Children of about eight and over want a robot figure that they can pose like an action doll, drive around the room and wave at. Parents want one that survives rough hands and charges from a cable they already own. We need a white toy humanoid robot that rolls on wheeled boots, with a lit face, sound, a push button and hand-signal sensing. It drives forward and backward and turns on the spot. Head, waist, arms and legs are posed by hand and stay where they are put.

It is used indoors on smooth, dry floors. A separate 2.4 GHz handset, not part of this work, commands it. It charges through a standard USB-C plug.

| Need | Target or limit |
|---|---|
| Yearly volume | 100,000 |
| Height | 280 to 340 mm |
| Width, arms by its sides | 155 mm at most |
| Length over the boots | 110 mm at most |
| Mass | 550 g at most |
| Speed on a level floor | 0.14 m/s at least |
| Floor joint climbed, driving forward | 2 mm |
| Backing into an obstacle at full speed, in driving pose | stays upright |
| Play on one charge, at 1.8 W average | 1 h |
| Recharge | 3 h at most |
| Arm: forward, sideways, elbow | 130, 70 and 60 degrees at least |
| Head and waist, each way | 40 and 15 degrees at least |
| Push on palm, boot or head | 20 N, no damage |
| Short pull on a hand | 70 N, no damage |
| Hand signals sensed at | 80 mm |
| Access to the energy store | only with a tool; opening it leaves no small loose parts |

# The design

**What the brief loads**

A push of 20 N on a boot, 12 mm above the floor, acts 138 mm below a hip at 150 mm: 2.8 N m. The same push on the head, at 298 mm, puts 2.6 N m on a waist at 168 mm. At the palm, 49 mm below the elbow, it gives 1.0 N m there. These loads, not the robot's weight, size the joints.

**Rolling and staying upright**

1. **One motor in each boot.** Running the boots against each other turns the robot on the spot. Motors in the pelvis would need shafts through hips and knees that also have to pose. In the boots they add weight low down, and only two thin wires cross each hip and knee.

2. **Two wheels and a toe roller per boot.** The 20 mm wheels sit at the heel, with a free roller 61 mm ahead. The centre of mass is estimated at 126 mm high and 15.5 mm ahead of the axle, so the toes lift at 9.81 x 15.5 / 126 = 1.2 m/s². Starts ramped over 0.5 s stay below half of that; the ramp is not in the design yet.

3. **A skid under each heel.** It hangs 0.6 mm above the floor and ends 14.3 mm behind the axle. The toe can rise 0.6 x 61 / 14.3 = 2.6 mm before the skid touches. A skid less than 0.47 mm off the floor would catch a backward fall sooner, but would lift the wheels on a 2 mm joint.

4. **The motor stands upright.** A size 130 motor with tags and shaft is 37.5 mm long. Laid across the shin above the gears, 44 mm up, it would meet 36 mm between the walls. Upright it fits, and a crown gear turns the drive through the right angle.

5. **Four stages, 61:1.** The stages are 8:24, 9:27, 10:26 and 10:26 in module 0.5 acetal.
   - Speed: 9,000 / 60.8 = 148 rpm, or 0.155 m/s.
   - Torque available: 0.8 W / 942 rad/s x 60.8 x 0.9⁴ = 0.034 N m per boot.
   - Torque needed: with a grip of 0.8, the tyres slip at 0.45 x 9.81 x 0.8 / 2 x 0.010 = 0.018 N m.
   - Bearings: 20 N pressed on a boot gives each bronze bush 10 N over 2.5 x 2 mm, or 2 MPa.

6. **A slipping clutch on the axle.** A child who presses the robot down and shoves it would otherwise drive the train backward. Six 45 degree ridges under a 10 N spring let go at about 0.057 N m, above the motor's rated torque. The dog is PA6 against acetal.

**Joints that hold a pose**

7. **Rubber rings give the friction.** Plastic clamped on plastic relaxes, and depends on hundredths of a millimetre. A 1.5 mm cord squeezed to 1.2 mm tolerates moulding scatter. The knees use two 2 mm cords each. Estimated friction, to be tested, against need:
   - Shoulder swing: 0.09 N m; a 31 g arm held out with its centre at 60 mm needs 0.018.
   - Shoulder spread: 0.06 N m; the need is below 0.018.
   - Elbow: 0.06 N m; forearm and hand need about 0.007.
   - Hips: 0.19 N m each; the body leaning 15 degrees needs less than 0.05 in all.
   - Knees: 0.24 N m each; in the driving pose the body's weight lies behind them and rests them on their bent stops.
   - Neck, waist and wrists carry little or no gravity load when the robot stands with its arms down.

8. **One steel pin through both hips.** The boots must roll parallel. A moulded journal with 0.2 mm of play over 6.6 mm allows 1.7 degrees. A 3 x 56 mm pin with 0.06 mm of play, in bearings 16.8 mm apart, allows 0.2. Sprung plungers click both legs into the driving pose.

9. **Acetal for the small loaded links.** The elbow link sees 20 N x 59 mm where it enters the upper arm. Over a 58 mm³ section modulus that is 20 MPa. Pushed sideways it has about 36 mm³, and sees 33 MPa. The soft TPE hand does not bond to acetal, so it is moulded through two windows in the wrist peg.

**Shells, power and wires**

10. **Split shells in ABS.** At 100,000 a year all plastic pieces are injection moulded. Shell walls are 2 mm, and most ribs 1 to 1.2 mm, to limit sink on white faces. Head, forearms and boots split down the middle; forearms and boots do so to close on their cross axles. Torso, pelvis, upper arms, hips and thighs split front from back. The boots' sole screws run across the mould's opening, so those holes need side cores.

11. **A flat lithium cell.** It holds 3.7 V x 0.6 Ah = 2.2 Wh, enough for 1.2 h at 1.8 W. Three AAA cells would be 10.5 mm thick against 7, and more than twice the cell's 14 g. The cover has a tongue and two waisted screws whose 2.3 mm threads cannot drop back through its 1.9 mm holes.

12. **Hand sensing in the chest.** Two infrared emitters flank a receiver behind three tubes. The outer tubes reach the board, which keeps stray light off the receiver. Emitters and receiver are not modelled yet.

13. **Unbroken motor leads.** Two 0.8 mm wires run to each motor through waist, hip, thigh and knee. Two more pass the neck to the face. The arms have none. No two sockets on the main board are alike, so leads cannot be swapped.

**Making**

- Injection moulded: shells, wheels and covers in ABS; visor, light guide and oval ring in PC; gears, hubs, links and rollers in acetal; tyres and hands in TPE; clutch dogs in PA6.
- Axle: cold headed from C10C, stepped so that no pressed part meets a knurl but its own.
- Hip pin: spring steel wire, cut and zinc plated. Springs: coiled.
- Bought: motors, bushes, gear and roller pins, 16 rubber rings, 50 screws, cell, speaker, USB-C socket, switches and connectors.

**Putting it together**

1. Build the axles and close the greased gearboxes; press on wheels and tyres.
2. Close each boot round gearbox, roller and knee block; fit the sole.
3. Lay the motor lead in the open thigh and hip; close both.
4. Close the forearms round links and hands, then the upper arms round links and shoulder hubs.
5. Fit the chest's keys, tubes and boards.
6. Push both legs onto the hip pin and close the pelvis round them.
7. Lay the waist in the chest, plug in the leads, add flanks and arms, and screw on the back.
8. Plug in the cell from behind and close its cover.
9. Fit collar, face and head.

For service, the cell comes out from behind once its cover is off. The back holds half of the neck, so head and collar come off before it; the main board's sockets then lie open.

**Verdict on each target**

- Volume: the processes suit 100,000 a year.
- Height: met, about 310 mm. Width: met, about 139 mm with both arms 8 degrees out and the palms turned in. Boot length: met, 94 mm.
- Mass: met by estimate, 450 g.
- Speed: met by calculation, 0.155 m/s at rated torque.
- 2 mm joint: to be tested; the skids allow 2.6 mm, but the sole ahead of the toe roller is only 2 mm off the floor, with nothing to spare, and must be raised. Climbing also takes a grip of 6/8 = 0.75, against 0.8 assumed.
- Backing into an obstacle: to be tested. At 0.22 m/s, the estimated top speed, all the kinetic energy would lift the body 2.5 mm; tipping over the skids needs an estimated 2.9 mm, or 2.6 with the arms straight down. That is too close for estimates: the controller must cap the reverse speed. At 0.155 m/s the lift would be 1.2 mm.
- Play: met by calculation, 1.2 h. Recharge: to be tested; 0.6 Ah at 0.3 A takes 2 h plus the final taper.
- Arm: met, 150, 80 and 70 degrees. It must first be lifted about 15 degrees for the full swing and elbow travel, and swung forward about 45 degrees to close fully against the body. Head and waist: met, 45 and 20 degrees, the waist with both arms lifted about 15 degrees.
- 20 N pushes: to be tested, but a sum predicts damage. A push on the face pries the waist over the torso's rear edge: 2.6 N m / 22 mm = 118 N, more than its flange bears. That flange must be thicker than its 1.4 mm.
- 70 N pull: to be tested. The waist flange is estimated to yield near 110 N, but to bear only 55 N as a lasting pull. Off its axis, as from a raised hand to the boot below, it is loaded harder, and must be sized for that too.
- Hand signals: to be tested; about 100 mm expected.
- Energy store: met; the cover opens only with a screwdriver and keeps both its screws.

Known trade-offs:

- Hips leant fully back use up the tipping margin; the cap on reverse speed must allow for it.
- The controller must hold the motors to 3 V, since a full cell would drive the robot fast enough to topple.
- In reverse the skids meet anything over 0.6 mm high, and going forward off a 2 mm joint they catch its edge and lift the wheels. This stays open: the skids must change, or the buyer be asked whether it will do.
- The wheels are unsprung.
- Without encoders, timed moves drift.
- A clutch that runs dry slips only at about 0.09 N m; whether the gears bear that must be worked out.

design.py (build123d, millimetres) builds the pieces and their assembly, and ends with product, the parts list, where each made piece names the folder of its shop programs. Its other words: bodies: what moves as one, the first standing still; joins: how the copies of a body hold; joints: a tree, each at 0 in the pose drawn; holds_by: the pair that keeps a setting, or hand, or load; stops: copies that meet at the end of a range; couples: gears, screws, belts and cables; followers: pushed along until they touch; rolls: how it runs on the floor; springs: their two ends; cables: drawn only; order: each copy with the way it comes from, and how far; show: about six seconds of the product at work; along: threaded on before the wire is fixed; yearly: how many are made in a year; spec: the ratings, loads, sizes and flows of such a product; drives: what moves each axis. Part 1 of 3:

FILE: design.py
import math
from functools import cache, partial

from build123d import *

# A toy humanoid that rolls on its boots. It faces -y, and its left is +x. Its 2.4 GHz handset is left out
# Head, forearms and boots have a seam down their middle, where their two mouldings meet
# Each shell is drawn on its parting plane: X across, Y up along the link, Z into the mould.

# ---- Skeleton
WAIST_Z, TORSO_TOP, NECK_Z, SHOULDER_Z, HIP_Z = 168, 250.5, 252.2, 234.5, 150
TORSO_X, ARM_X, PELVIS_X, LEG_X = 34.5, 48.5, 18, 41
UPPER_ARM, FOREARM, THIGH, THIGH_LEAN = 48.5, 37, 53.5, 20
KNEE = (-THIGH * math.sin(math.radians(THIGH_LEAN)), HIP_Z - THIGH * math.cos(math.radians(THIGH_LEAN)))
RANGE = dict(waist=(-20, 20), neck=(-45, 45), swing=(-45, 150), spread=(0, 80), elbow=(0, 70), wrist=(-90, 90), hip=(-15, 15), knee=(0, 20))
POSE = {1: dict(swing=13, spread=6, elbow=33, knee=THIGH_LEAN), -1: dict(swing=-5, spread=8, elbow=23, knee=THIGH_LEAN)}  # the body's weight keeps the knees on their bent stops
SIDES = {1: "left", -1: "right"}

# ---- Mouldings, screws and joints
WALL, RIB, BOOT_RIB, DRAFT, RIB_DRAFT = 2, 1, 1.2, 2, 0.5  # ribs are 0.5 to 0.6 of a wall thick, so that they leave no sink
LIP, LIP_INSET, REBATE_INSET = 0.7, 1.15, 1.05  # stepped seam
SCREW_D, SCREW_LENGTH, PILOT_D, CLEAR_D, WELL_D = 2.3, 8, 1.8, 2.6, 4.8  # tapping screws for plastics
LONG_SCREW, POST_FLOOR = 16, 1.4  # deep posts take a long screw, so that the pin that cores them steps down; the skin left under a post
POST_D, TUBE_D, POST_OUT, WELL_FLOOR = 4.6, 7.2, 1, 1.8  # screw bosses; a post stands out past the parting
PLAY = 0.1  # on the radius of every moulded journal
CORD, GLAND, GROOVE = 1.5, 1.2, 2  # friction rings, squeezed by a fifth
BIG_RING, SMALL_RING, PIVOT_D, WRIST_RING = 14, 10, 8, 5  # their bores: waist and hips; neck and shoulders; pinned joints; wrists
CRADLE, FLANGE, HIP_FLANGE = (4.2, 6.6), 1.4, 2.6  # along a spigot: the cradle that squeezes its ring, and its flange, which is wider at the hips
SPINE, FINS = 1.1, dict(waist=(3, 8.9), swing=(0, 6.4), hip=(4.3, 8.9), wrist=(0, 4.4))  # a cradle is a thin rib with fins, at these distances from the axis
SHOULDER_FINS = 8.2  # the shoulder's fins run on this far, and bear the rim of its flange
PIVOT_LEAD = (0.5, 0.6)  # across and along: the nose of a pivot opens its friction ring
LUGS = dict(waist=[(-30, 30), (150, 210)], neck=[(-50, 50)], swing=[(0, 60)], hip=[(-30, 30), (150, 210)], wrist=[(55, 125)])  # stop lugs, in degrees round the spigot
LUG_SIZE = dict(waist=(4, 2.2), neck=(1.6, 3.6), swing=(3.2, 3.6), hip=(4, 2.2), wrist=(2.6, 2.2))  # height and length, for 20 N at a palm or sole
BOARD = 1.6

# ---- Head. Rows: height, front, back, half width, fullness in front and behind
HEAD = [(255.5, -8, 7, 7, 0.55, 0.55), (257, -18, 11, 10.5, 0.6, 0.55), (260, -26.3, 15.5, 13.3, 0.67, 0.6), (266, -29.5, 17, 15.7, 0.73, 0.6), (279, -31, 21, 19, 0.77, 0.65),
        (290, -31, 24, 21.5, 0.78, 0.7), (298, -28, 20.5, 21, 0.78, 0.65), (303, -22, 15.5, 17, 0.72, 0.6), (307, -14, 9, 11, 0.6, 0.6), (309.3, -6.5, 0.5, 3.5, 0.55, 0.55)]
MASK = [(250, -22.3, 60, 25, 0.55, 0.55), (266, -25, 60, 28.5, 0.55, 0.55), (287, -25.6, 60, 33, 0.55, 0.55), (301, -23.3, 60, 34, 0.55, 0.55), (314, -18, 60, 34, 0.55, 0.55)]  # flattens the face
NAPE = {-1: [(40, 290), (0, 291.5, 4), (-4, 265, 3), (40, 257.5)], 24: [(40, 291), (-3.5, 294.5, 6), (-10, 263.5, 3), (40, 256.5)]}
FACE = [(0, 301, 45), (-19.4, 297.8, 8), (-15.9, 274, 50), (-9.2, 261.2, 11), (0, 258.9, 14), (9.2, 261.2, 11), (15.9, 274, 50), (19.4, 297.8, 8)]
FACE_RING, VISOR, STRIPE_Z, STRIPE, NECK_FOOT = 2, 1.3, 288, (28, 1.9), 10.8
FACE_BACK, FACE_TABS = 14, [(-2.8, 2.8, 299, 302.4), (-2.8, 2.8, 258.5, 260.6)]
HEAD_SCREWS = [(4, 300), (-10, 272)]
HEAD_BOARD_INSET, HEAD_BOARD_BACK, GUIDE_LEDGE = 1.55, 14.15, 2.2  # the lamp board follows the face's outline and lies on a ledge in the light guide
FACE_SOCKET_Z, BOARD_RIBS = 284, (279, 293)
COLLAR = [(-15, 26, 8), (15, 26, 8), (20, -3, 14), (15, -15, 7), (-15, -15, 7), (-20, -3, 14)]

# ---- Torso. Rows: height, half width, depth of the chest, depth of the back, fullness
TORSO = [(164.5, 14, 13, 9, 0.78), (168, 18.5, 17.5, 13, 0.78), (173, 24.5, 23, 17, 0.76), (181, 31, 29.5, 20, 0.76), (189, 32.5, 30.5, 21, 0.76), (205, 33, 30.5, 21, 0.78), (218, 34, 30.3, 21, 0.74),
         (228, 36, 30, 21, 0.68), (235, 36.5, 29, 21, 0.66), (241, 36, 24.5, 19.5, 0.66), (245.5, 33.5, 17, 16.5, 0.68), (249, 27.5, 9.5, 12.5, 0.72), (251.5, 14, 4, 6, 0.75)]
CHEST, CHEST_FOLD = 29.5, 181
TUBE_Z, TUBE_PITCH, TUBE_OUTSIDE, TUBE_INSIDE, TUBE_TIP = 232, 10.5, 9, 6, 32.5
OVAL_Z, OVAL, OVAL_RING = 206, (25.5, 35.5), 2.6
MIC_Z, BUTTON_Z, BUTTON_D, HEXAGONS = 210.5, 198, 6.8, [(0, 206.7), (-1.5, 204), (1.5, 204)]
KEY_Z, KEY = 183, (13.5, 5.4)
FLANK = [(-9, 181.3, 5), (0, 180.7), (18.5, 181.7, 8), (19.5, 211, 6.5), (0, 212.7), (-9, 212, 5)]
FLANK_POST, SHOULDER_TIE, SWING_STOPS = (21.5, 197), 222.5, [(-7, -4), (5, 13)]  # webs behind the ends of the shoulder's notch
TORSO_SCREWS = [(x * s, z) for x, z in ((15.5, 174.3), (19.5, 238)) for s in SIDES]
OVAL_SEAT, KEY_SEAT, TUBE_SEAT, BRIM = 26.8, 25.6, 24, 1.2  # depths at which the fittings' brims bear
CHEST_BOARD, CHEST_BOARD_Z, CHEST_BOARD_FACE = (32, 60), 208.5, 17.5
CHEST_SCREWS = [(12.5 * s, z) for z in (186.5, 222.5) for s in SIDES]
PANEL_LEGS = [(10.2 * s, OVAL_Z + 4 * t) for s in SIDES for t in SIDES]
SWITCH_HEIGHT, SWITCH_TRAVEL, KEY_PLAY, CHEST_SOCKET_Z = 5, 0.3, 0.3, 192  # a key is free by KEY_PLAY before it meets its switch
CELL, CELL_X, CELL_Z = (37, 30, 7), -2, 196  # pouch cell 703035 with its protection circuit; its leads leave its left end
POCKET, POCKET_DEPTHS, CELL_STOPS = (42.2, 31.4), (13.8, 22.2), (185, 207.5)  # with room to swell by a tenth; two ribs keep its left end free for the leads' bend
COVER_SCREWS, COVER, COVER_SEAT, CUP_FLOOR = [(18 * s, 217) for s in SIDES], 2.4, 20.2, 1.6
COVER_LEDGE, COVER_GAP, COVER_RIM, COVER_EAR = 1.2, 0.15, 1.3, (11.5, 13.7, 221.2)  # the cover lies flush in a rim; its ears: inner edge at root and tip, and top
TONGUE, COVER_TILT = (18, 2.2, 1.2), 8  # at the cover's lower edge it passes under the rim: width, length, thickness; the angle at which it goes in
CAPTIVE, CAPTIVE_HOLE = (1.6, 7, 12), 1.9  # the cover's screws: waist, its length, whole length; their thread cannot drop back through the cover
BAY, BAY_Z, BAY_FLOOR, BAY_WINDOW = (41.8, 13), 197, 9.9, (14, 12.4)  # the cell's leads lie in a trough under it, and plug into the main board through a window
FOAM = (24, 20, 2)  # between cell and cover
SPEAKER_D, SPEAKER_Z, SPEAKER_SEAT = 27, 227.5, 15.8
MAIN_BOARD, MAIN_BOARD_Z, MAIN_BOARD_SEAT = (45, 50), 204.5, 3  # it is screwed into the chest, and its sockets face the open back
MAIN_SCREWS = [(19.3 * s, 206.5) for s in SIDES]
PIN_ROOM = 3  # under the main board, for its sockets' soldered pins
SERIES = {"PH": (2, 1.95, -2.8, 1.7, 6, 8), "ZH": (1.5, 1.5, -2.2, 1.3, 4.5, 6),
          "XH": (2.5, 2.45, -3.4, 2.35, 7, 9.8)}  # JST: pitch, wall beyond the end pins, two sides, height of the socket and of the plug in it
SOCKETS = {"left motor": ("PH", 2, -13, -21), "charge": ("PH", 4, 0, -21), "right motor": ("PH", 3, 13, -21),
           "speaker": ("ZH", 2, -17, 21.5), "head": ("ZH", 3, -17, 16), "chest": ("PH", 10, 0, 21),
           "cell": ("XH", 3, 17, BAY_Z - MAIN_BOARD_Z)}  # series, ways and place on the main board: no two are alike
SOCKET_TURN = {"chest": 180, "cell": 90}
WIRE_D, CELL_WIRE_D = 0.8, 1.1  # 28 and 24 AWG

# ---- Arms. Rows: height, two sides, depth, fullness at each side
UPPER = [(-43, -10.3, 10.3, 10.3, 0.6, 0.6), (-21, -10.5, 10.5, 10.5, 0.62, 0.64), (-8, -10.5, 11, 10.8, 0.64, 0.7), (0, -11, 11.3, 11, 0.66, 0.74), (5, -10, 10.2, 10.6, 0.66, 0.72),
         (9, -6.5, 7, 9, 0.66, 0.68), (11.1, -2.3, 2.5, 5, 0.6, 0.6)]
UPPER_END, UPPER_GROOVE, UPPER_DOT, HUB_D, HUB_TONGUE = -38.2, -19.5, -26, 20, 9
HUB_NECK, HUB_EYE, HUB_NOSE = 5, 8, 10.4
HUB_CORE, HUB_CORE_D = (-8.9, 0), 4.2  # a round core from each side leaves the neck full flanges for the arm's torque
UPPER_SCREW, UPPER_BULKHEAD = (0, -23.5), (-30.2, -28.2)
LINK, LINK_EYE, LINK_HEAD = (8, 6), 7, (-36, -30.3)
FORE = [(-40, -8.2, 8.2, 8.2, 0.58, 0.58), (-33, -9.5, 9, 9, 0.6, 0.6), (-20, -11.5, 10, 10, 0.74, 0.66), (-8, -12, 10.7, 10.5, 0.82, 0.68), (0, -12, 10.5, 10.5, 0.82, 0.68),
        (5, -11, 8.3, 10, 0.8, 0.68), (9.2, -6, 3, 8.5, 0.75, 0.7)]
FORE_PAD = [(-8.5, -10.5, 5), (-2, -18.5, 4), (5.5, -13.5, 5), (5, 4.5, 4), (-3.5, 6, 4), (-8, 1, 5)]
FORE_STEP, CUFF = [(-10.7, -6.3), (-14, -11)], (7.8, 27)  # the step below the elbow; radius and angle of the bevel at the wrist
FORE_PEG = (0, -24.5)
BLADE, BLADE_NECK, BLADE_WINDOW = (13, 3.2, 14.5), 6.6, (3.2, 5)  # the hand is moulded round the blade of the wrist peg and through its two windows
PALM = [(-20.5, -12.6, 12.3, 3.7, 0.8, 0.8), (-17, -13, 12.6, 4, 0.8, 0.8), (-10, -12, 11, 4.7, 0.72, 0.72), (-4, -9, 8.3, 6, 0.6, 0.6), (0.1, -7.4, 7.4, 7, 0.56, 0.56)]
FINGER_PITCH, FINGER_R, FINGER_TIPS = 6.2, 3.2, (10.5, 10, 8.5, 6.5)
FINGER_ROOT, FINGER_BONES, FINGER_CURL = -17, (12, 8), (38, 64)
THUMB = [((-3, -5.5), 3.9), ((-15.5, -9.5), 3.8), ((-20, -17), 3.5), ((-20, -27.5), 2.6)]

# ---- Pelvis, hips and thighs
PELVIS_DEPTH, PELVIS_FOOT = {True: 23.5, False: 18.5}, 130
PELVIS_SCREWS, USB_Z, USB_SEAT, USB_MOUTH, USB_BODY = [(0, 137), (0, 157.5)], 144, 15, (9.2, 3.5), (11, 5, 15)  # USB-C
HIP_PIN, HIP_PIN_PLAY = (3, 56), 0.06  # both hips turn on one steel pin, which keeps the boots parallel
HIP_BAR, HIP_WEB = (11.2, 4.6), (25.8, 27.3, -6)  # its bearings in each hip: a bar across the spigot's bore (outer face, width) and a web (two faces, lower edge)
DETENT_X, DETENT_DEPTH, DETENT_RAMP, DETENT_TIP = 9.7, 0.6, 35, 0.5  # a plunger clicks into each hip's flange in the driving pose
PLUNGER, PLUNGER_NOSE, PLUNGER_WALL, DETENT_FLOOR = (4.2, 7, 10.5), 0.9, 1.3, 20.3
DETENT_SPRING = dict(outer=4, wire=0.6, coils=7, free=11.7)  # 12 N in the notch: leaving it takes 0.2 N m more than the ring's friction
HIP_R, HIP_END, HIP_DEPTH, HIP_CAP_R = 13.5, 45, {True: 22, False: 14.5}, 10
HIP_BARREL = [(19, -7, 8), (38.5, -7, 9), (38.5, 12, 8), (19, 12, 2.5)]
HIP_SHIELD = [(22, -3.5, 6), (34, -3.5, 5), (32.5, 8, 2), (22, 8, 1)]
HIP_SCREW, HIP_TANG_X, TANG, TANG_HEAD = (33, 3), 32, (12, 11), 1.5
THIGH_ROWS = [(-58, 30, 51, 14.3, 11, 0.7), (-52, 27.5, 53, 17.5, 13, 0.73), (-46, 25, 54, 19.5, 15, 0.76), (-40, 23.5, 53.5, 20, 16.5, 0.77), (-28, 21.5, 51, 19, 18, 0.78), (-15.5, 19.5, 47.5, 17.3, 18, 0.78),
              (-10, 21, 44, 13.5, 13.5, 0.72), (-7, 23, 41, 10, 10, 0.7)]
THIGH_TOP, THIGH_END, THIGH_RIB = -10, {True: -53.5, False: -47.5}, [(35, -21.5), (38.3, -44)]
THIGH_SCREWS, HIP_BULKHEAD, KNEE_BULKHEAD = [(29.5, -27), (43.5, -27)], (-18.5, -16.7), (-37.3, -35.5)
KNEE_R, KNEE_HALF, CHEEK = 14.2, 9.5, [(13.3, 9.7), (10.5, 15.3), (9.3, 16.3)]
KNEE_NOSE, KNEE_SLOT = [(0, 5.9), (12.2, 1.5, 1), (12.2, -3.5, 4), (7, -7), (0, -5)], (15, 1.9, 28)  # each disc has a nose behind, and a slanted slot: length, width, angle
KNEE_HUB_R, KNEE_STOP, KNEE_STOP_HALF = 7, (7.8, 10.9), 24  # a sector in each cheek runs between two ribs of the block
KNEE_CORD, KNEE_GLAND, KNEE_GROOVE = 2, 1.5, 2.6  # two rings, squeezed by a quarter, give each knee 0.24 N m

# ---- Boots. Rows: height, front, back, half width, fullness in front and behind
SHIN = [(-3, -40, 19, 22, 0.72, 0.9), (22, -40, 19, 21.6, 0.72, 0.9), (44, -43, 16, 20, 0.68, 0.88), (59, -45, 13.5, 18.5, 0.68, 0.88), (75, -47, 9.5, 17, 0.7, 0.88), (84, -45.5, 6.5, 16, 0.73, 0.86),
        (90, -40.5, 3.5, 14.7, 0.76, 0.82), (94, -35, -0.5, 12.5, 0.76, 0.78), (96.5, -28, -7, 9, 0.7, 0.7)]
TOE = [(-4, -72.3, -5, 21.8, 0.74, 0.66), (18, -71.7, -6, 21.7, 0.74, 0.66), (27, -69.5, -9, 21, 0.74, 0.64), (34, -64, -14, 19, 0.74, 0.62), (39, -54, -21, 15, 0.74, 0.6), (41.3, -43, -30, 9, 0.7, 0.6)]
BAND = [(-5, -73.7, 20.7, 23.3, 0.78, 0.96), (12, -73.5, 20.5, 23.2, 0.78, 0.96), (26, -73.2, 20.2, 23, 0.78, 0.96)]
BAND_STEPS, BAND_BEVEL = [(30, 14), (7, 14), (2, 20.5), (-40.5, 20.5), (-48, 12.5), (-80, 13)], 21.9  # along the flanks the band's top edge is bevelled from this half width on
ANKLE, ANKLE_R, SOLE_Z, TOE_PLUG, TOE_PLUG_SIZE = (-5.5, 31), 15.8, (2, 4.2), (9.3, 9.6), (7, 4.2)
TOE_PLUG_BACK = 67.5
BOOT_SCREW, BOOT_PEG = (3.5, 55.5), (-34, 21)
SOLE_SCREWS, SOLE_SCREW_X, SOLE_BOSS = (-44, -12), 16.4, (7.2, 15.6)
HEEL_SCREW, HEEL_SEAT, HEEL_BOSS = (16.3, 4.8), 2.8, (4.7, 12.8)  # two more screws behind the gearbox hold the heel: place, height of their heads' seat
SKID, SKID_Y, SKID_CLEAR = (2, 14), 18.6, 0.6  # under the heel: it catches the robot when it is pushed back, and stays clear while the toe climbs 2.5 mm
ROLLER_Y, ROLLER_D, ROLLER_WIDTH, ROLLER_PIN = -56, 16, 12, (2, 20)

# ---- Wheel drive, one in each boot
MODULE, SHIFT, BACKLASH = 0.5, 0.3, 0.1
STAGES = [(8, 24), (9, 27), (10, 26), (10, 26)]  # pinion and wheel, from the motor on
TRAIN_ANGLES = (155, 145, 155)  # from the axle up to the crown gear
WHEEL_D, WHEEL_X, HUB_R, AXLE_Y, AXLE_D = 20, (9.8, 14.3), 7.7, 5, 2.5  # the wheels stand as far back as the heel allows, 16 behind the centre of mass
GEAR_PIN, CASE_INSIDE, CASE_WALL, LEAD_IN = (1.5, 16), 7.6, 1.5, 0.35
CROWN_TEETH, FIRST_PLANE, SECOND_PLANE, THIRD_PLANE = (-2.8, -1.7), (-1.3, 0.7), (4.2, 6.2), (1.3, 3.5)  # across the case
GEAR_FEET, CROWN_TOP, END_PLAY, PRESS = (-2.4, -4, -4.6), 4, 0.25, 0.03  # hubs of the third, second and crown gear; press fits, on the diameter
WHEEL_SEAT_D, GEAR_SEAT_D, STEP_CONE = 2.2, 2.8, 30  # the axle steps down toward its ends, so that no bore meets a knurl but its own
AXLE_COLLAR_D, AXLE_COLLAR_END = 3.6, 3.9  # the collar takes the clutch spring's thrust, and falls away below the third gear's wheel
BUSH_D, BUSH_FLANGE = 4, (5.5, 0.5)
DOG, DOG_D, DOG_TEETH, CLUTCH_RAMP, CLUTCH_LIFT = (-1.9, 1.3), 9, 6, 45, 0.7
DOG_LUGS, DOG_LUG, CLUTCH_CUP = 3, 2.4, (4.9, 6.2, 0.4)  # the dog's lugs slide in slots of the hub's cup, outside the ramps: its two radii and its rim
CLUTCH_FLANGE, SLEEVE_D, SLEEVE_END = (-7.4, -6.4), 4.8, 1.1
SPRING_D, SPRING_WIRE, SPRING_COILS, SPRING_FREE = 7, 0.6, 2.5, 9.5
MOTOR_Z, MOTOR = 37.1, (20, 15, 25)  # size 130
CASE_R, CASE_TOP = 8.7, MOTOR_Z + MOTOR[2] + 1.7  # round the axle, and over the motor
CASE = [(AXLE_Y + CASE_R, WHEEL_D / 2 - CASE_R, 8.6), (AXLE_Y + CASE_R, 24, 6), (0, 40, 6), (0, CASE_TOP, 3), (-30.4, CASE_TOP, 1.9), (-30.4, 18, 12), (-27, 4.6, 6), (-2.1, 4.6),
        (0.6, WHEEL_D / 2 - CASE_R, 3)]
CASE_RIB, LEAD_GRIP = (-15, -3, 26, 26 + BOOT_RIB), 73
CASE_SCREWS = [(2, 27.5), (-21.8, 11.4), (-4.6, CASE_TOP - 4.6)]
CASE_DOWELS, DOWEL = [(8, 20.5), (-24.8, 31.4)], (2.4, 5)  # they enter the lid before the gears' pins do, one a hole and one a slot

ADD, CUT, KEEP = Mode.ADD, Mode.SUBTRACT, Mode.INTERSECT
SIDEWAYS = Plane((0, 0, 0), x_dir=(0, 0, 1), z_dir=(-1, 0, 0))  # sketches in (Z, Y), drawn out toward -X
UPRIGHT = Plane((0, 0, 0), x_dir=(1, 0, 0), z_dir=(0, -1, 0))  # sketches in (X, Z), drawn out toward -Y


def sin(degrees):
    return math.sin(math.radians(degrees))


def cos(degrees):
    return math.cos(math.radians(degrees))


def tan(degrees):
    return math.tan(math.radians(degrees))


def polar(r, angle, about=(0, 0)):
    return about[0] + r * cos(angle), about[1] + r * sin(angle)


SHAFTS = [(AXLE_Y, WHEEL_D / 2)]  # axle, third gear, second gear, crown gear
for (pinion, wheel), angle in zip(STAGES[:0:-1], TRAIN_ANGLES):
    SHAFTS.append(polar(MODULE * (pinion + wheel) / 2, angle, SHAFTS[-1]))
MOTOR_Y = SHAFTS[-1][0]


# ======== Sketches and features

def box(x0, x1, y0, y1, r=0):
    return [(x, y, r) if r else (x, y) for x, y in ((x0, y0), (x1, y0), (x1, y1), (x0, y1))]


def centred(size, x=0, y=0, r=0):
    return box(x - size[0] / 2, x + size[0] / 2, y - size[1] / 2, y + size[1] / 2, r)


def oval(size, x=0, y=0):
    return centred(size, x, y, min(size) / 2)


def sketch(points, inset=0, z=0):
    """A face through corners (x, y) or (x, y, radius), drawn in by inset."""
    corners = [Vector(p[0], p[1], z) for p in points]
    turn = math.copysign(1, sum(a.cross(b).Z for a, b in zip(corners, corners[1:] + corners[:1])))
    runs, edges = [], []
    for point, before, at, after in zip(points, corners[-1:] + corners, corners, corners[1:] + corners[:1]):
        a, b = (at - before).normalized(), (after - at).normalized()
        at += Vector(-a.Y - b.Y, a.X + b.X) * (turn * inset / (1 + a.dot(b)))
        if len(point) == 2:
            runs.append([at])
            continue
        r, half = max(point[2] - inset * turn * math.copysign(1, a.cross(b).Z), 0.2), math.acos(a.dot(b)) / 2
        runs.append([at - a * r * math.tan(half), at + (b - a).normalized() * r * (1 / math.cos(half) - 1), at + b * r * math.tan(half)])
    for run, following in zip(runs, runs[1:] + runs[:1]):
        if len(run) > 1:
            edges.append(Edge.make_three_point_arc(*run))
        if (run[-1] - following[0]).length > 1e-4:
            edges.append(Edge.make_line(run[-1], following[0]))
    return Face(Wire(edges))


def tiers(points, levels, on=Plane.XY, mode=ADD):
    """One outline carried through levels of (height, inset)."""
    return loft([on * sketch(points, inset, z) for z, inset in levels], ruled=True, mode=mode)


def pad(points, z0, z1, draft=1, inset=0, on=Plane.XY, mode=ADD):
    """An extrusion from z0 to z1 that narrows by its draft."""
    if not draft:
        return extrude(on * sketch(points, inset, z0), z1 - z0, dir=on.z_dir, mode=mode)
    return tiers(points, [(z0, inset), (z1, inset + abs(z1 - z0) * tan(draft))], on, mode)


def slab(points, half, draft=1, mode=ADD):
    """An extrusion to both sides of the parting."""
    return tiers(points, [(-half, half * tan(draft)), (0, 0), (half, half * tan(draft))], mode=mode)


def turned(profile, at=(0, 0), along=(0, 0, 1), arc=None, zero=None, mode=ADD):
    """A profile of (radius, distance) revolved about an axis; arc: only between two angles, counted from zero toward +Z."""
    along, up = Vector(along), Vector(0, 0, 1)
    if arc:
        start, about, angle = Vector(zero) * cos(arc[0]) + up * sin(arc[0]), Vector(zero).cross(up), arc[1] - arc[0]
    else:
        start, about, angle = Vector(1, 0, 0) if along.Z else -up, along, 360
        start = (start - along * start.dot(along)).normalized()
    return revolve(Plane(Vector(at), x_dir=start, z_dir=start.cross(along)) * sketch(profile), Axis(Vector(at), about), angle, mode=mode)


def peg(at, d, z0, z1, draft=RIB_DRAFT, mode=ADD):
    """A round boss or hole, d across at z0, that widens by its draft toward z1."""
    return turned([(0, z0), (d / 2, z0), (d / 2 + abs(z1 - z0) * tan(draft), z1), (0, z1)], at, mode=mode)


def rib(x0, x1, y0, y1, z0=0):
    """A rib that stands from the wall up to z0."""
    return pad(box(x0, x1, y0, y1), z0, 34, -RIB_DRAFT)


def flipped(shape, *planes):
    """The mirror image of a shape in each of the planes."""
    for plane in planes:
        shape = shape.mirror(plane)
    return shape


def mirrored(shape, *planes):
    with BuildPart() as image:
        add(shape)
        for plane in planes:
            mirror(about=plane, mode=Mode.REPLACE)
    return image.part


# ======== Sculpted bodies

def even(rows, count):
    """Rows at even steps, on curves that pass through the given ones and never overshoot them."""
    steps = [math.hypot(b[0] - a[0], max(abs(v - u) for u, v in zip(a[1:5], b[1:5]))) for a, b in zip(rows, rows[1:])]
    rates = [[(v - u) / h for u, v in zip(a, b)] for a, b, h in zip(rows, rows[1:], steps)]
    slopes = [rates[0], *([2 * p * q / (p + q) if p * q > 0 else 0 for p, q in zip(a, b)] for a, b in zip(rates, rates[1:])), rates[-1]]
    out = []
    for i in range(count):
        s, k = i * sum(steps) / (count - 1), 0
        while k < len(steps) - 1 and s > steps[k]:
            s, k = s - steps[k], k + 1
        t, h = s / steps[k], steps[k]
        out.append([(1 + 2 * t) * (1 - t) ** 2 * a + t * (1 - t) ** 2 * h * p + t * t * (3 - 2 * t) * b + t * t * (t - 1) * h * q
                    for a, b, p, q in zip(rows[k], rows[k + 1], slopes[k], slopes[k + 1])])
    return out


def sections(rows, inset, count):
    """Rows of (y, x0, x1, front, back, fullness, fullness), each drawn in by inset square to the surface."""
    rows = [r if len(r) == 7 else (*r[:4], *r[3:]) for r in rows]
    fine, low, high = even(rows, 800), rows[0][0], rows[-1][0]
    for y, *sizes, k0, k1 in even(rows, count):
        if inset:
            y = low + inset + (y - low) * (1 - 2 * inset / (high - low))
            near = [(r, math.sqrt(max(inset**2 - (r[0] - y) ** 2, 0))) for r in fine if abs(r[0] - y) <= inset + 1e-6]
            sizes = [max(r[1] + w for r, w in near), *(min(r[k] - w for r, w in near) for k in (2, 3, 4))]
        yield y, *sizes, k0, k1


def arch(y, x0, x1, depth, k0, k1, base=0, draft=DRAFT, tilt=0):
    """Half a section, from x0 over its crown to x1. A fullness of 0.55 is round, 1 nearly square."""
    half, rise = (x1 - x0) / 2, depth - base
    lean = min(tan(draft) * abs(rise), 0.15 * half)
    poles = [(x0, base), (x0 + lean * k0, base + k0 * rise), (x0 + half - (half - lean * k0) * k0, depth),
             (x1 - half + (half - lean * k1) * k1, depth), (x1 - lean * k1, base + k1 * rise), (x1, base)]
    return Edge.make_bspline([(x, y - z * tan(tilt), z) for x, z in poles], [0, 0, 0, 0, 1, 1, 2, 2, 2, 2], 3)


def half_loft(rows, inset, count, front=True):
    arches = [arch(y, x0, x1, f if front else b, k0, k1, floor(inset) - 0.2, tilt=2 * n / (count - 1) - 1)  # the tilt gives the flat ends their draft
              for n, (y, x0, x1, f, b, k0, k1) in enumerate(sections(rows, inset, count))]
    return loft([Face(Wire([a, Edge.make_line(a @ 1, a @ 0)])) for a in arches])


def whole_loft(rows, inset, count, draft=DRAFT, mode=ADD):
    return loft([Face(Wire([arch(y, x0, x1, depth, k0, k1, 0, draft) for depth in (f, -b)])) for y, x0, x1, f, b, k0, k1 in sections(rows, inset, count)], mode=mode)


def floor(inset):
    """Where a half body is cut off: rooms reach a little past the parting."""
    return -0.2 if inset else 0


EVERYWHERE = box(-150, 150, -150, 400)


def trim(inset, points=EVERYWHERE):
    """Keeps what lies above the parting and within an outline."""
    return pad(points, floor(inset), 34, DRAFT, inset, mode=KEEP)


def rim(body):
    return body.faces().filter_by(Plane.XY).group_by(Axis.Z)[0]


def shell(body, lip, fittings, opening=None, seam=EVERYWHERE):
    """A half shell with its bosses and ribs. The half with the lip takes the screws; the other has the rebate and their heads."""
    with BuildPart() as room:
        add(body(WALL))
        extrude(rim(body(WALL)), 2 * POST_OUT, dir=(0, 0, -1))
        if opening:
            add(opening)
        add(fittings, mode=CUT)
    with BuildPart() as step:
        if lip:
            extrude([face.moved(Pos(0, 0, -floor(1))) for face in rim(body(LIP_INSET))], LIP, dir=(0, 0, -1))
        else:
            extrude(rim(body(REBATE_INSET)), LIP + PLAY - floor(1), dir=(0, 0, 1))
        pad(seam, -2, 2, 0, 0.2 * lip, mode=KEEP)
    with BuildPart() as half:
        add(body(0))
        add(step.part, mode=ADD if lip else CUT)
        add(room.part, mode=CUT)
    return half.part


# ======== Screws and joints

def bosses(points, lip, seat=POST_OUT):
    """Posts in the half with the lip, wells in the other."""
    for at in points:
        peg(at, POST_D if lip else TUBE_D, -seat if lip else seat, 34)


def pivot(at, lip, half, web=RIB):
    """The root of a pinned joint round an eye 2 x half thick: a screw post in the half with the lip, the sleeve that the eye turns on in the other."""
    peg(at, POST_D if lip else PIVOT_D, -POST_OUT if lip else 0, 34)
    gussets(at, half + PLAY, 12, web)


def sleeve(at, half):
    """The sleeve passes the parting and the whole eye, and slips over the other half's post."""
    (across, along), end = PIVOT_LEAD, 0.03 - half - PLAY
    outside = lambda z: PIVOT_D / 2 + z * tan(RIB_DRAFT)
    inside = lambda z: POST_D / 2 + 0.05 + (POST_OUT - z) * tan(RIB_DRAFT)
    turned([(inside(end) + 0.3, end), (outside(end) - across, end), (outside(end + along), end + along), (outside(POST_OUT), POST_OUT), (inside(POST_OUT), POST_OUT), (inside(end + 0.3), end + 0.3)], at)


def pilot(at, z0, z1):
    way = math.copysign(1, z1 - z0)
    turned([(0, z0 - way), (PILOT_D / 2 + 0.3, z0 - way), (PILOT_D / 2 + 0.3, z0), (PILOT_D / 2, z0 + 0.3 * way), (PILOT_D / 2 - abs(z1 - z0) * tan(RIB_DRAFT), z1), (0, z1)], at, mode=CUT)


def cored_depth(at, room):
    """How deep a post is cored: until POST_FLOOR of the wall is left, square to the skin."""
    hit, normal = max(room.find_intersection_points(Axis((*at, 0), (0, 0, 1))), key=lambda found: found[0].Z)
    return hit.Z + (WALL - POST_FLOOR - 0.8 * math.hypot(normal.X, normal.Y)) / abs(normal.Z)


def screw_holes(points, lip, room, seat=POST_OUT, length=SCREW_LENGTH):
    """Pilot holes cored down into the wall, or the wells for the heads. A long screw runs clear until its last SCREW_LENGTH."""
    for at in points:
        if lip:
            start = length - SCREW_LENGTH - seat
            if length > SCREW_LENGTH:
                peg(at, CLEAR_D, start, -seat - 1, mode=CUT)
            pilot(at, start, cored_depth(at, room))
        else:
            head = seat + WELL_FLOOR
            turned([(0, -1), (CLEAR_D / 2, -1), (CLEAR_D / 2, head), (WELL_D / 2, head), (WELL_D / 2 + 34 * tan(RIB_DRAFT), head + 34), (0, head + 34)], at, mode=CUT)


def gussets(at, z0, length, web):
    """Crossed ribs on a boss, whose ends are the shoulder for what sits on it."""
    for size in ((length, web), (web, length)):
        pad(centred(size, *at), z0, 34, -RIB_DRAFT)


def tie(at, angle, width=1.2, z0=POST_OUT + 0.5, length=9):
    """A web from a boss to the wall beside it."""
    pad([polar(s * width / 2, angle + 90, polar(r, angle, at)) for r, s in ((0, -1), (length, -1), (length, 1), (0, 1))], z0, 34, -RIB_DRAFT)


def journal_r(ring):
    return ring / 2 + GLAND - PLAY


def spigot(at, along, zero, r, joint, half=True, width=FLANGE):
    """The male side of a swivel, or its half above the parting: journal, groove for the friction ring, retaining flange and stop lugs."""
    middle, flange, bottom, (height, length) = sum(CRADLE) / 2, CRADLE[1] + 0.2, r + PLAY - GLAND, LUG_SIZE[joint]
    ring = [(r, middle - GROOVE / 2 - 0.05), (bottom, middle - GROOVE / 2), (bottom, middle + GROOVE / 2), (r, middle + GROOVE / 2 + 0.05)]
    turned([(0, -0.8), (r, -0.8), *ring, (r, flange), (r + FLANGE, flange + 0.07), (r + FLANGE, flange + width - 0.3), (r + FLANGE - 0.3, flange + width - 0.07), (0, flange + width + 0.2)],
           at, along, (0, 180) if half else None, zero)
    for start, end in LUGS[joint]:
        turned([(r - 0.5, -0.8), (r + height, -0.8), (r + height, length - 0.3), (r - 0.5, length)], at, along, (max(start, 0), min(end, 180)), zero)


def cradle(at, along, reach, joint, end=CRADLE[1] - 0.1):
    """The thin rib that squeezes a spigot's ring, and the fins that tie it to the wall and take the flange's thrust."""
    on = Plane((*at, 0), x_dir=along, z_dir=(0, 0, 1))
    pad(centred((SPINE, 2 * reach), sum(CRADLE) / 2), 0, 34, -RIB_DRAFT, on=on)
    for y in {s * fin for fin in FINS[joint] for s in SIDES}:
        pad(box(WALL / 2, end, y - RIB / 2, y + RIB / 2), 0.1, 34, -RIB_DRAFT, on=on)


def wire_way(at, along, journal, start=-3, mode=CUT):
    turned([(0, start), (journal - 2.5, start), (journal - 2.5, 10), (0, 10.5)], at, along, mode=mode)


def seat(at, along, zero, r, joint, turn=0):
    """The female side of a swivel, as a cutter: the bore, and the notches whose ends stop the lugs."""
    outer, length = r + LUG_SIZE[joint][0] + PLAY, LUG_SIZE[joint][1]
    turned([(0, -3), (r + PLAY, -1.2), (r + PLAY, CRADLE[1] + 0.8), (0, CRADLE[1] + 0.8)], at, along)
    for lug in LUGS[joint]:
        turned([(r - 1, -1.8), (outer, -0.7), (outer, length + 0.4), (r - 1, length + 0.8)], at, along, [a + b + turn for a, b in zip(lug, RANGE[joint])], zero)


def eye(half, r, mode=ADD):
    turned([(0, -half), (r - half * tan(1), -half), (r, 0), (r - half * tan(1), half), (0, half)], mode=mode)


def eye_bore(half, rings=1, gland=GLAND, groove=GROOVE):
    """The bore of a pinned joint, with a seat for a friction ring at its lower end or at both."""
    r, ring, lean = PIVOT_D / 2 + PLAY, PIVOT_D / 2 + gland + 0.03, half * tan(RIB_DRAFT)
    stepped = [(r + lean, half - groove), (ring, half - groove), (ring, half - 0.2), (ring + 0.3, half + 0.1), (0, half + 0.1)]
    plain = [(r + lean, half - 0.3), (r + lean + 0.4, half + 0.1), (0, half + 0.1)]
    turned([*[(x, -z) for x, z in reversed(stepped)], (r, 0), *(stepped if rings == 2 else plain)], mode=CUT)


# ======== Head

NECK_R = journal_r(SMALL_RING)
STUMP_R = NECK_R + LUG_SIZE["neck"][0] + 0.1  # centres the collar
COLLAR_DISH = 0.5  # under the head's foot, room for the gates' stubs


@cache
def head_body(inset=0):
    with BuildPart() as head:
        half_loft(HEAD, inset, 22)
        neck = [(NECK_FOOT, NECK_Z + 0.2), (NECK_FOOT, NECK_Z + 0.8), (8.6, NECK_Z + 2.3, 2), (10.3, 258.5)] if not inset else [(8.6 - inset, NECK_Z + 0.2 + inset), (9.3 - inset, 259)]
        turned([(0, neck[0][1] - 0.4), *neck, (0, neck[-1][1])], along=(0, 1, 0))
        trim(inset)
        add(face_skin(inset), mode=KEEP)
        loft([sketch(points, -inset, z) for z, points in NAPE.items()], ruled=True, mode=CUT)
    return head.part


@cache
def head_openings():
    with BuildPart() as openings:
        pad(FACE, FACE_BACK, 31, 1, on=SIDEWAYS)
        for tab in FACE_TABS:
            pad(box(*tab[:3], tab[3] + 0.4), FACE_BACK, FACE_BACK + BRIM + 0.15, 0, -PLAY, SIDEWAYS)
        seat((0, NECK_Z), (0, 1, 0), (1, 0, 0), NECK_R, "neck", 90)
        turned([(0, CRADLE[1] - 0.1), (NECK_R + FLANGE + 0.3, CRADLE[1]), (NECK_R + FLANGE + 0.3, 8.8), (0, 9)], (0, NECK_Z), (0, 1, 0))
    return openings.part


def head_half(left):
    with BuildPart() as fittings:
        bosses(HEAD_SCREWS, left)
        tie(HEAD_SCREWS[0], 75, 2)
        tie(HEAD_SCREWS[1], -10, 2)
        for z in BOARD_RIBS:
            rib(0.25 - HEAD_BOARD_BACK, 4.5 - HEAD_BOARD_BACK, z - 0.6, z + 0.6, 9)  # keep the lamp board in the light guide
        rib(-FACE_BACK - BRIM - 1.6, -FACE_BACK + 1.3, 300.7, 310)  # holds the upper tab of the light guide
        rib(-9, 9, NECK_Z, NECK_Z + CRADLE[1])
    with BuildPart() as half:
        add(shell(head_body, left, fittings.part, seam=box(-12, 30, 266, 315)))
        add(head_openings() if left else flipped(head_openings(), Plane.XY), mode=CUT)
        screw_holes(HEAD_SCREWS, left, head_body(WALL))
    return half.part


def make_head_left():
    return head_half(True)


def make_head_right():
    return mirrored(head_half(False), Plane.XY)


@cache
def face_skin(inset):
    with BuildPart() as skin:
        whole_loft([(z, front + inset, *rest) for z, front, *rest in MASK], 0, 8, 0)
    return skin.part


def make_light_guide():  # of a diffusing grade
    with BuildPart() as visor_bed:
        pad(FACE, FACE_BACK + 1, 31, -1, FACE_RING, SIDEWAYS)
        pad(oval(STRIPE, 0, STRIPE_Z), FACE_BACK, 32, RIB_DRAFT, -0.1, SIDEWAYS, CUT)
        add(face_skin(VISOR + 0.05), mode=CUT)
    with BuildPart() as room:
        ledge = HEAD_BOARD_BACK + BOARD
        tiers(FACE, [(FACE_BACK - 1, HEAD_BOARD_INSET - 0.2), (ledge, HEAD_BOARD_INSET - 0.15)], SIDEWAYS)
        pad(FACE, ledge, 31, 1, GUIDE_LEDGE, SIDEWAYS)
        add(face_skin(2 * VISOR), mode=KEEP)
    with BuildPart() as guide:
        pad(FACE, FACE_BACK + 0.05, 31, 1, PLAY, SIDEWAYS)
        add(face_skin(0), mode=KEEP)
        for tab in FACE_TABS:
            pad(box(*tab), FACE_BACK + 0.05, FACE_BACK + BRIM + 0.05, 0, on=SIDEWAYS)
        add(visor_bed.part, mode=CUT)
        add(room.part, mode=CUT)
    return guide.part


def make_visor():
    with BuildPart() as visor:
        pad(FACE, FACE_BACK + 1, 31, 1, FACE_RING + PLAY, SIDEWAYS)
        add(face_skin(0), mode=KEEP)
        add(face_skin(VISOR), mode=CUT)
        pad(oval(STRIPE, 0, STRIPE_Z), FACE_BACK, 32, 0, -0.15, SIDEWAYS, CUT)
    return visor.part


# ======== Torso

TORSO_ROWS = [(z, -w, w, front, back, k, k) for z, w, front, back, k in TORSO]
POCKET_OUTLINE = centred(POCKET, 0, CELL_Z, 1.5)
BAY_OUTLINE = centred(BAY, 0, BAY_Z, 1)
COVER_X, COVER_LOW, COVER_HIGH = POCKET[0] / 2 + COVER_LEDGE, *(CELL_Z + s * (POCKET[1] / 2 + COVER_LEDGE) for s in (-1, 1))
COVER_SIDE = [(COVER_X, COVER_LOW, 2.7), (COVER_X, COVER_EAR[2], 4), (*COVER_EAR[1:], 4), (COVER_EAR[0], COVER_HIGH, 2.5)]
COVER_OUTLINE = [*COVER_SIDE, *[(-x, *rest) for x, *rest in reversed(COVER_SIDE)]]
COVER_FACE = POCKET_DEPTHS[1] + COVER
TONGUE_SLOT = box(-TONGUE[0] / 2 - 0.2, TONGUE[0] / 2 + 0.2, COVER_LOW - TONGUE[1] - 0.3, COVER_LOW - PLAY)


@cache
def torso_body(front, inset=0):
    with BuildPart() as torso:
        half_loft(TORSO_ROWS, inset, 24, front)
        trim(inset, box(-TORSO_X, TORSO_X, WAIST_Z, TORSO_TOP))
        if front:
            pad([(-10, 150), (-2.4, 150), (CHEST - 0.9, CHEST_FOLD), (CHEST, CHEST_FOLD + 5), (CHEST, 270), (-10, 270)], -50, 50, 0, inset, SIDEWAYS, KEEP)
        if not inset:
            turned([(0, TORSO_TOP - 1.5), (STUMP_R, TORSO_TOP - 1.5), (STUMP_R, NECK_Z - 0.15), (0, NECK_Z - 0.05)], (0, 0), (0, 1, 0), (0, 180), (1, 0, 0))
            spigot((0, NECK_Z), (0, 1, 0), (1, 0, 0), NECK_R, "neck")
        if not inset and front:
            tiers(oval(OVAL, 0, OVAL_Z), [(CHEST - 1.2, -2.2), (CHEST + 0.4, -0.9)])
        if not inset and not front:
            pad(COVER_OUTLINE, COVER_FACE, 10, -DRAFT, -COVER_GAP - COVER_RIM)  # frame of the cell's pocket
            pad([(*corner, 0.2) for corner in TONGUE_SLOT], COVER_FACE, 12, -DRAFT, -COVER_RIM)
    return torso.part


@cache
def torso_openings():
    with BuildPart() as side:
        seat((TORSO_X, SHOULDER_Z), (-1, 0, 0), (0, -1, 0), NECK_R, "swing")
        bore = NECK_R + FLANGE + PLAY
        turned([(0, CRADLE[1] - 0.2), (bore, CRADLE[1]), (bore, SHOULDER_FINS + 0.5), (0, SHOULDER_FINS + 0.7)], (TORSO_X, SHOULDER_Z), (-1, 0, 0))
        pad(FLANK, -25.5, -36, 0, on=SIDEWAYS)
    with BuildPart() as openings:
        add(side.part)
        mirror(about=Plane.YZ)
        seat((0, WAIST_Z), (0, 1, 0), (1, 0, 0), journal_r(BIG_RING), "waist")
    return openings.part


def cradles():
    cradle((0, WAIST_Z), (0, 1, 0), 24, "waist")
    for s in SIDES:
        rib(*sorted(s * (TORSO_SCREWS[0][0] + x) for x in (0, RIB)), WAIST_Z, WAIST_Z + sum(CRADLE) / 2, 0.1)  # ties the waist's cradle and the screw boss to the floor
        cradle((s * TORSO_X, SHOULDER_Z), (-s, 0, 0), SHOULDER_Z - SHOULDER_TIE, "swing", SHOULDER_FINS)
        rib(*sorted(s * x for x in (MAIN_BOARD[0] / 2 + 0.6, TORSO_X)), SHOULDER_TIE - 0.7, SHOULDER_TIE + 0.5)  # ties the shoulder's cradle to the wall


@cache
def chest_windows():
    with BuildPart() as windows:
        pad(oval(OVAL, 0, OVAL_Z), OVAL_SEAT - 1, 34, -1, -PLAY / 2)
        pad(oval(KEY, 0, KEY_Z), KEY_SEAT - 2, 34, -1, -PLAY)
        for k in (-1, 0, 1):
            peg((k * TUBE_PITCH, TUBE_Z), TUBE_OUTSIDE + 2 * PLAY, TUBE_SEAT - 0.5, 34)
    return windows.part

def make_chest():
    with BuildPart() as fittings:
        bosses(TORSO_SCREWS, True)
        cradles()
        pad(oval(OVAL, 0, OVAL_Z), OVAL_SEAT, 34, -1, -BRIM - 0.3)
        pad(centred((KEY[0] + 6, KEY[1] + 2.3), 0, KEY_Z, 1), KEY_SEAT, 34, -1)
        for s in SIDES:
            for end, room in ((CHEST_BOARD[0] / 2 + 0.7, PIN_ROOM), (FLANK_POST[0] + 1.5, 1)):
                rib(*sorted(s * x for x in (FLANK_POST[0], end)), FLANK_POST[1] - RIB / 2, FLANK_POST[1] + RIB / 2, MAIN_BOARD_SEAT + room)
            rib(s * FLANK_POST[0] - RIB / 2, s * FLANK_POST[0] + RIB / 2, WAIST_Z + sum(CRADLE) / 2, SHOULDER_TIE, MAIN_BOARD_SEAT)  # carries the main board, and the shoulder's load past the flank's window
            rib(*sorted(s * (FLANK_POST[0] + x) for x in (-0.8, 3)), SHOULDER_TIE - 0.6, SHOULDER_TIE + 0.4, MAIN_BOARD_SEAT + 1)
            for z in (SHOULDER_Z + t * FINS["swing"][1] / 2 for t in SIDES):
                rib(*sorted(s * (TORSO_X - x) for x in (WALL / 2, SHOULDER_FINS)), z - RIB / 2, z + RIB / 2, 0.1)  # more fins where the shoulder's stops push its journal
            rib(-8, 8, TUBE_Z + s * 6.1 - 0.6, TUBE_Z + s * 6.1 + 0.6, TUBE_SEAT)
        for at in CHEST_SCREWS:
            peg(at, POST_D, CHEST_BOARD_FACE, 34)
        for at in MAIN_SCREWS:
            peg(at, POST_D, MAIN_BOARD_SEAT, 34)
    with BuildPart() as chest:
        add(shell(partial(torso_body, True), True, fittings.part))
        add(torso_openings(), mode=CUT)
        add(chest_windows(), mode=CUT)
        wire_way((0, NECK_Z), (0, 1, 0), NECK_R, -6)
        screw_holes(TORSO_SCREWS, True, torso_body(True, WALL), length=LONG_SCREW)
        screw_holes(CHEST_SCREWS, True, torso_body(True, WALL), -CHEST_BOARD_FACE)
        screw_holes(MAIN_SCREWS, True, torso_body(True, WALL), -MAIN_BOARD_SEAT, LONG_SCREW)
    return chest.part


@cache
def back_windows():
    with BuildPart() as windows:
        pad(POCKET_OUTLINE, POCKET_DEPTHS[0], 26, -1)
        for z in CELL_STOPS:
            pad(box(CELL_X + CELL[0] / 2 + 0.6, POCKET[0], z - 0.7, z + 0.7), POCKET_DEPTHS[0], POCKET_DEPTHS[1] - 1, RIB_DRAFT, mode=CUT)
        pad(COVER_OUTLINE, POCKET_DEPTHS[1], 26, -3, -COVER_GAP)
        pad(BAY_OUTLINE, BAY_FLOOR, POCKET_DEPTHS[0] + 1, -1)
        tiers(centred(BAY_WINDOW, (BAY_WINDOW[0] - BAY[0]) / 2 + 0.3, BAY_Z, 1.5), [(BAY_FLOOR - 2, 0.4), (BAY_FLOOR - 0.4, 0.3), (BAY_FLOOR + 0.1, -0.1)])
        for at in COVER_SCREWS:
            peg(at, TUBE_D + 0.4, COVER_SEAT, 26, DRAFT)
        for k in range(-2, 3):
            pad(oval((20 - 2.5 * k * k, 1.6), 0, SPEAKER_Z + 4 * k), SPEAKER_SEAT + 0.5, 26, -1)
    return windows.part


def tongue_slot(mode):
    pad(TONGUE_SLOT, POCKET_DEPTHS[1] + TONGUE[2] + PLAY, POCKET_DEPTHS[0] - 2.5, -1, mode=mode)


def make_back():
    with BuildPart() as fittings:
        turned([(SPEAKER_D / 2 - 1, SPEAKER_SEAT), (SPEAKER_D / 2 + PLAY, SPEAKER_SEAT), (SPEAKER_D / 2 + PLAY + 0.05, SPEAKER_SEAT - 2.5), (SPEAKER_D / 2 + 1.3, SPEAKER_SEAT - 2.5),
                (SPEAKER_D / 2 + 1.5, 26), (SPEAKER_D / 2 - 1.2, 26)], (0, SPEAKER_Z))
        pad(POCKET_OUTLINE, POCKET_DEPTHS[0] - 1.5, 26, -1, -1.5)
        pad(BAY_OUTLINE, BAY_FLOOR - 1.5, POCKET_DEPTHS[0], -1, -1.5)
        bosses(TORSO_SCREWS, False)
        cradles()
        for s in SIDES:
            for low, high in SWING_STOPS:
                rib(*sorted(s * x for x in (TORSO_X - sum(CRADLE) / 2, TORSO_X)), SHOULDER_Z + low, SHOULDER_Z + high)
        for at in COVER_SCREWS:
            peg(at, POST_D, COVER_SEAT + CUP_FLOOR - CAPTIVE[2] - 2.2, 26)
            pad(box(at[0] - 2, at[0] + 2, COVER_HIGH - 0.5, at[1]), POCKET_DEPTHS[0] - 1.3, 26, -RIB_DRAFT)  # joins the post to the pocket's wall
    with BuildPart() as back:
        add(shell(partial(torso_body, False), False, fittings.part))
        add(flipped(torso_openings(), Plane.XY), mode=CUT)
        add(back_windows(), mode=CUT)
        tongue_slot(CUT)
        wire_way((0, NECK_Z), (0, 1, 0), NECK_R, -6)
        screw_holes(TORSO_SCREWS, False, None)
        for at in COVER_SCREWS:
            waist, tip = (COVER_SEAT + CUP_FLOOR - length for length in CAPTIVE[1:])
            peg(at, CLEAR_D, waist + 0.4, COVER_SEAT + 1, mode=CUT)  # the thread withdraws into it
            pilot(at, waist + 0.4, tip - 0.8)
        mirror(about=Plane.XY, mode=Mode.REPLACE)
    return back.part


@cache
def torso_skin(inset=0):
    with BuildPart() as skin:
        whole_loft(TORSO_ROWS, inset, 24)
    return skin.part


@cache
def collar_bed(lift):
    """The top of the torso, raised by lift."""
    with BuildPart() as bed:
        with Locations((0, lift, 0)):
            add(torso_skin())
        pad(box(-50, 50, -50, 50), -TORSO_TOP - lift, -225, 0, on=UPRIGHT, mode=KEEP)
    return bed.part


def make_collar():
    with BuildPart() as collar:
        add(collar_bed(1.3))
        turned([(0, 241), (23.5, 241), (15.5, 249.5, 6), (NECK_FOOT + 0.6, NECK_Z - 0.1), (0, NECK_Z - 0.1)], along=(0, 1, 0))
        pad(COLLAR, -236, -256, 1, on=UPRIGHT, mode=KEEP)
        add(collar_bed(0.08), mode=CUT)
        dish = NECK_Z - 0.1 - COLLAR_DISH
        turned([(0, 245), (STUMP_R + PLAY, 245), (STUMP_R + PLAY, dish), (NECK_FOOT - 0.6, dish), (NECK_FOOT, dish + 1), (0, dish + 1)], along=(0, 1, 0), mode=CUT)
    return collar.part


@cache
def make_left_flank():
    with BuildPart() as brim:
        pad(FLANK, -20, -36, 1, -1.5, SIDEWAYS)
        add(torso_skin(WALL + 0.15), mode=KEEP)
    with BuildPart() as room:
        add(torso_skin(WALL + 1.35))
        pad(box(-4, 12, FLANK_POST[1] - 0.7, FLANK_POST[1] + 0.7), -FLANK_POST[0] - 1.7, -36, -RIB_DRAFT, on=SIDEWAYS, mode=CUT)  # bears on the chest's post
    with BuildPart() as flank:
        pad(FLANK, -24, -36, RIB_DRAFT, PLAY / 2, SIDEWAYS)
        add(torso_skin(), mode=KEEP)
        add(brim.part)
        add(room.part, mode=CUT)
    return flank.part


def make_right_flank():
    return mirrored(make_left_flank(), Plane.YZ)


def make_sensor_tubes():
    r = TUBE_OUTSIDE / 2
    with BuildPart() as tubes:
        pad(oval((2 * TUBE_PITCH + 10.2, 10.2), 0, TUBE_Z), TUBE_SEAT - 1.4, TUBE_SEAT - 0.05, 0)
        pad(centred((14, 12.8), 0, TUBE_Z, 1), TUBE_SEAT - 1.4, TUBE_SEAT - 0.05, 0)
        for k in (-1, 0, 1):
            turned([(0, TUBE_SEAT - 1), (r, TUBE_SEAT - 1), (r - 0.1, TUBE_TIP - 1.2), (r - 0.6, TUBE_TIP), (0, TUBE_TIP)], (k * TUBE_PITCH, TUBE_Z))
        for k in (-1, 1):
            peg((k * TUBE_PITCH, TUBE_Z), TUBE_OUTSIDE, CHEST_BOARD_FACE + 0.05, TUBE_SEAT - 1)  # keeps the emitter's light off the receiver
        for k in (-1, 0, 1):
            peg((k * TUBE_PITCH, TUBE_Z), TUBE_INSIDE - 0.1, TUBE_TIP + 1, CHEST_BOARD_FACE - 1, 1, CUT)
    return tubes.part


def make_oval_ring():
    outline = oval(OVAL, 0, OVAL_Z)
    with BuildPart() as ring:
        pad(outline, OVAL_SEAT - BRIM, OVAL_SEAT - 0.05, 0, -BRIM)
        tiers(outline, [(OVAL_SEAT - 0.5, 0.05), (CHEST + 0.3, 0.1), (CHEST + 1, 0.8)])
        tiers(outline, [(OVAL_SEAT - 2, OVAL_RING), (CHEST + 0.1, OVAL_RING - 0.07), (CHEST + 1.1, OVAL_RING - 1)], mode=CUT)
    return ring.part


def make_oval_panel():
    outline, brim = oval(OVAL, 0, OVAL_Z), OVAL_SEAT - 2 * BRIM
    with BuildPart() as panel:
        pad(outline, brim, brim + BRIM - 0.05, 0, OVAL_RING - BRIM)
        pad(outline, brim + 0.5, CHEST, 1, OVAL_RING + PLAY / 2)
        pad(outline, brim - 1, CHEST - 1.4, 1, OVAL_RING + 1.3, mode=CUT)
        for at in PANEL_LEGS:
            peg(at, 2, CHEST_BOARD_FACE + 0.05, brim + 0.5)
        peg((0, MIC_Z), 2.8, CHEST - 2, CHEST + 1, 1, CUT)
        peg((0, BUTTON_Z), BUTTON_D + 0.3, CHEST - 2, CHEST + 1, 1, CUT)
        for at in HEXAGONS:
            pad([polar(1.2, 30 + 60 * k, at) for k in range(6)], CHEST - 0.4, CHEST + 1, -5, mode=CUT)
    return panel.part


def make_button():
    r, brim, foot = BUTTON_D / 2, CHEST - 1.45, CHEST_BOARD_FACE + SWITCH_HEIGHT + KEY_PLAY
    with BuildPart() as button:
        turned([(0, foot), (1.1, foot), (1.25, CHEST), (r - 1.2, CHEST), (r - 1.1, brim - BRIM), (r + 0.9, brim - BRIM), (r + 0.9, brim), (r, brim), (r - 0.05, CHEST + 1.4, 1.6), (0, CHEST + 1.7)])
    return button.part


def make_power_key():
    top = CHEST + 0.6
    with BuildPart() as key:
        tiers(oval(KEY), [(KEY_SEAT - BRIM, 0.05), (top - 0.7, 0.15), (top, 0.8)])
        pad(centred((KEY[0] + 4, 3.6), r=0.8), KEY_SEAT - BRIM, KEY_SEAT - 0.05, 0)
        for s in SIDES:
            pad(centred((3.8, 2.9), 3.35 * s, 0, 1.2), KEY_SEAT - 2, top - 1.5, 1, mode=CUT)  # cored out
        peg((0, 0), 2.8, CHEST_BOARD_FACE + SWITCH_HEIGHT + KEY_PLAY, KEY_SEAT - 0.5)
        pad([(-2.6, 1.2), (-2.6, -1.7, 2), (2.6, -1.7, 2), (2.6, 1.2), (1.9, 1.2), (1.9, -1, 1.3), (-1.9, -1, 1.3), (-1.9, 1.2)], top - 0.3, top + 1, 0, mode=CUT)
        pad(box(-0.35, 0.35, -0.4, 1.6), top - 0.3, top + 1, 0, mode=CUT)
    return key.part


def make_cell_cover():
    seat, (width, length, thickness) = POCKET_DEPTHS[1], TONGUE
    with BuildPart() as cover:
        tiers(COVER_OUTLINE, [(seat, 0), (COVER_FACE - 0.3, 0.05), (COVER_FACE, 0.3)])
        tiers(box(-width / 2, width / 2, COVER_LOW - length, COVER_LOW + 1, 0.8), [(seat, 0), (seat + thickness - 0.4, 0.02), (seat + thickness, 0.4)])
        for at in COVER_SCREWS:
            peg(at, TUBE_D - 0.1, COVER_SEAT, seat + 0.5, 1)
            peg(at, WELL_D, COVER_SEAT + CUP_FLOOR, COVER_FACE + 1, 1, CUT)
            peg(at, CAPTIVE_HOLE, COVER_SEAT - 1, COVER_FACE, 0, CUT)
        mirror(about=Plane.XY, mode=Mode.REPLACE)
    return cover.part


# ======== Arms

def hub_bore(length, mode):  # cored out
    turned([(0, -0.3), (NECK_R - 2.7, -0.3), (NECK_R - 2.7 + (length + 0.3) * tan(1), length), (0, length)], (TORSO_X - ARM_X, 0), (-1, 0, 0), mode=mode)


@cache
def make_left_shoulder_hub():
    wall, half, r, spread = TORSO_X - ARM_X, HUB_TONGUE / 2, HUB_D / 2, RANGE["spread"][1]
    with BuildPart() as hub:
        turned([(0, 0.1), (r, 0.3), (r, 1.6), (r - 0.8, 2.3), (0, 2.5)], (wall, 0), (1, 0, 0))
        spigot((wall, 0), (-1, 0, 0), (0, -1, 0), NECK_R, "swing", False)
        slab(box(wall + 1.5, -3, -HUB_NECK, HUB_NECK), half, 3)
        slab([polar(5, spread), polar(HUB_NOSE, spread), (*polar(HUB_NOSE + 1.6, spread + 33), 9), polar(HUB_NOSE - 0.6, 156), polar(5, 156)], half, 3)  # meets the slot's outer end
        eye(half, HUB_EYE)
        eye_bore(half)
        for s in SIDES:
            peg(HUB_CORE, HUB_CORE_D, s, s * 6, 1, CUT)  # cored out
            pad([polar(r, spread + angle) for r, angles in ((6.9, (18, 38, 58)), (8.5, (58, 38, 18))) for angle in angles], s, s * 6, -1, mode=CUT)
        pad(box(wall - 2.1, wall - 0.3, -11, -5.6, 0.6), 2.4, 10, -1, mode=CUT)  # the lug is cored out
        hub_bore(10, CUT)
    return hub.part


def make_right_shoulder_hub():
    return mirrored(make_left_shoulder_hub(), Plane.YZ)


@cache
def upper_arm_body(inset=0):
    with BuildPart() as arm:
        half_loft(UPPER, inset, 16)
        trim(inset, box(-20, 10.8, -60, 20))
        end = UPPER_END + inset
        turned([(0, end - 0.1), (7.7 - 0.4 * inset, end + 0.1), (20, end + 14 + inset / 2), (20, 20), (0, 20)], along=(0, 1, 0), mode=KEEP)
        if not inset:
            turned([(0, 9.5), (4.3, 9.5), (3.7, 11), (0, 11.15)], (0, UPPER_DOT), (1, 0, 0), (0, 180), (0, 1, 0))
    return arm.part


@cache
def upper_arm_openings():
    with BuildPart() as openings:
        low = -HUB_NECK - 0.03  # the slot's two ends are the stops
        slab([(-14, low), (-6.5, low), (-3, -0.03), (14, -0.03), (14, 14), (-14, 14)], HUB_TONGUE / 2 + 0.15, 3)
        slab(box(-LINK[1] / 2 - PLAY, LINK[1] / 2 + PLAY, UPPER_END - 1.5, UPPER_END + 5), LINK[0] / 2 + 0.05, RIB_DRAFT)
    return openings.part
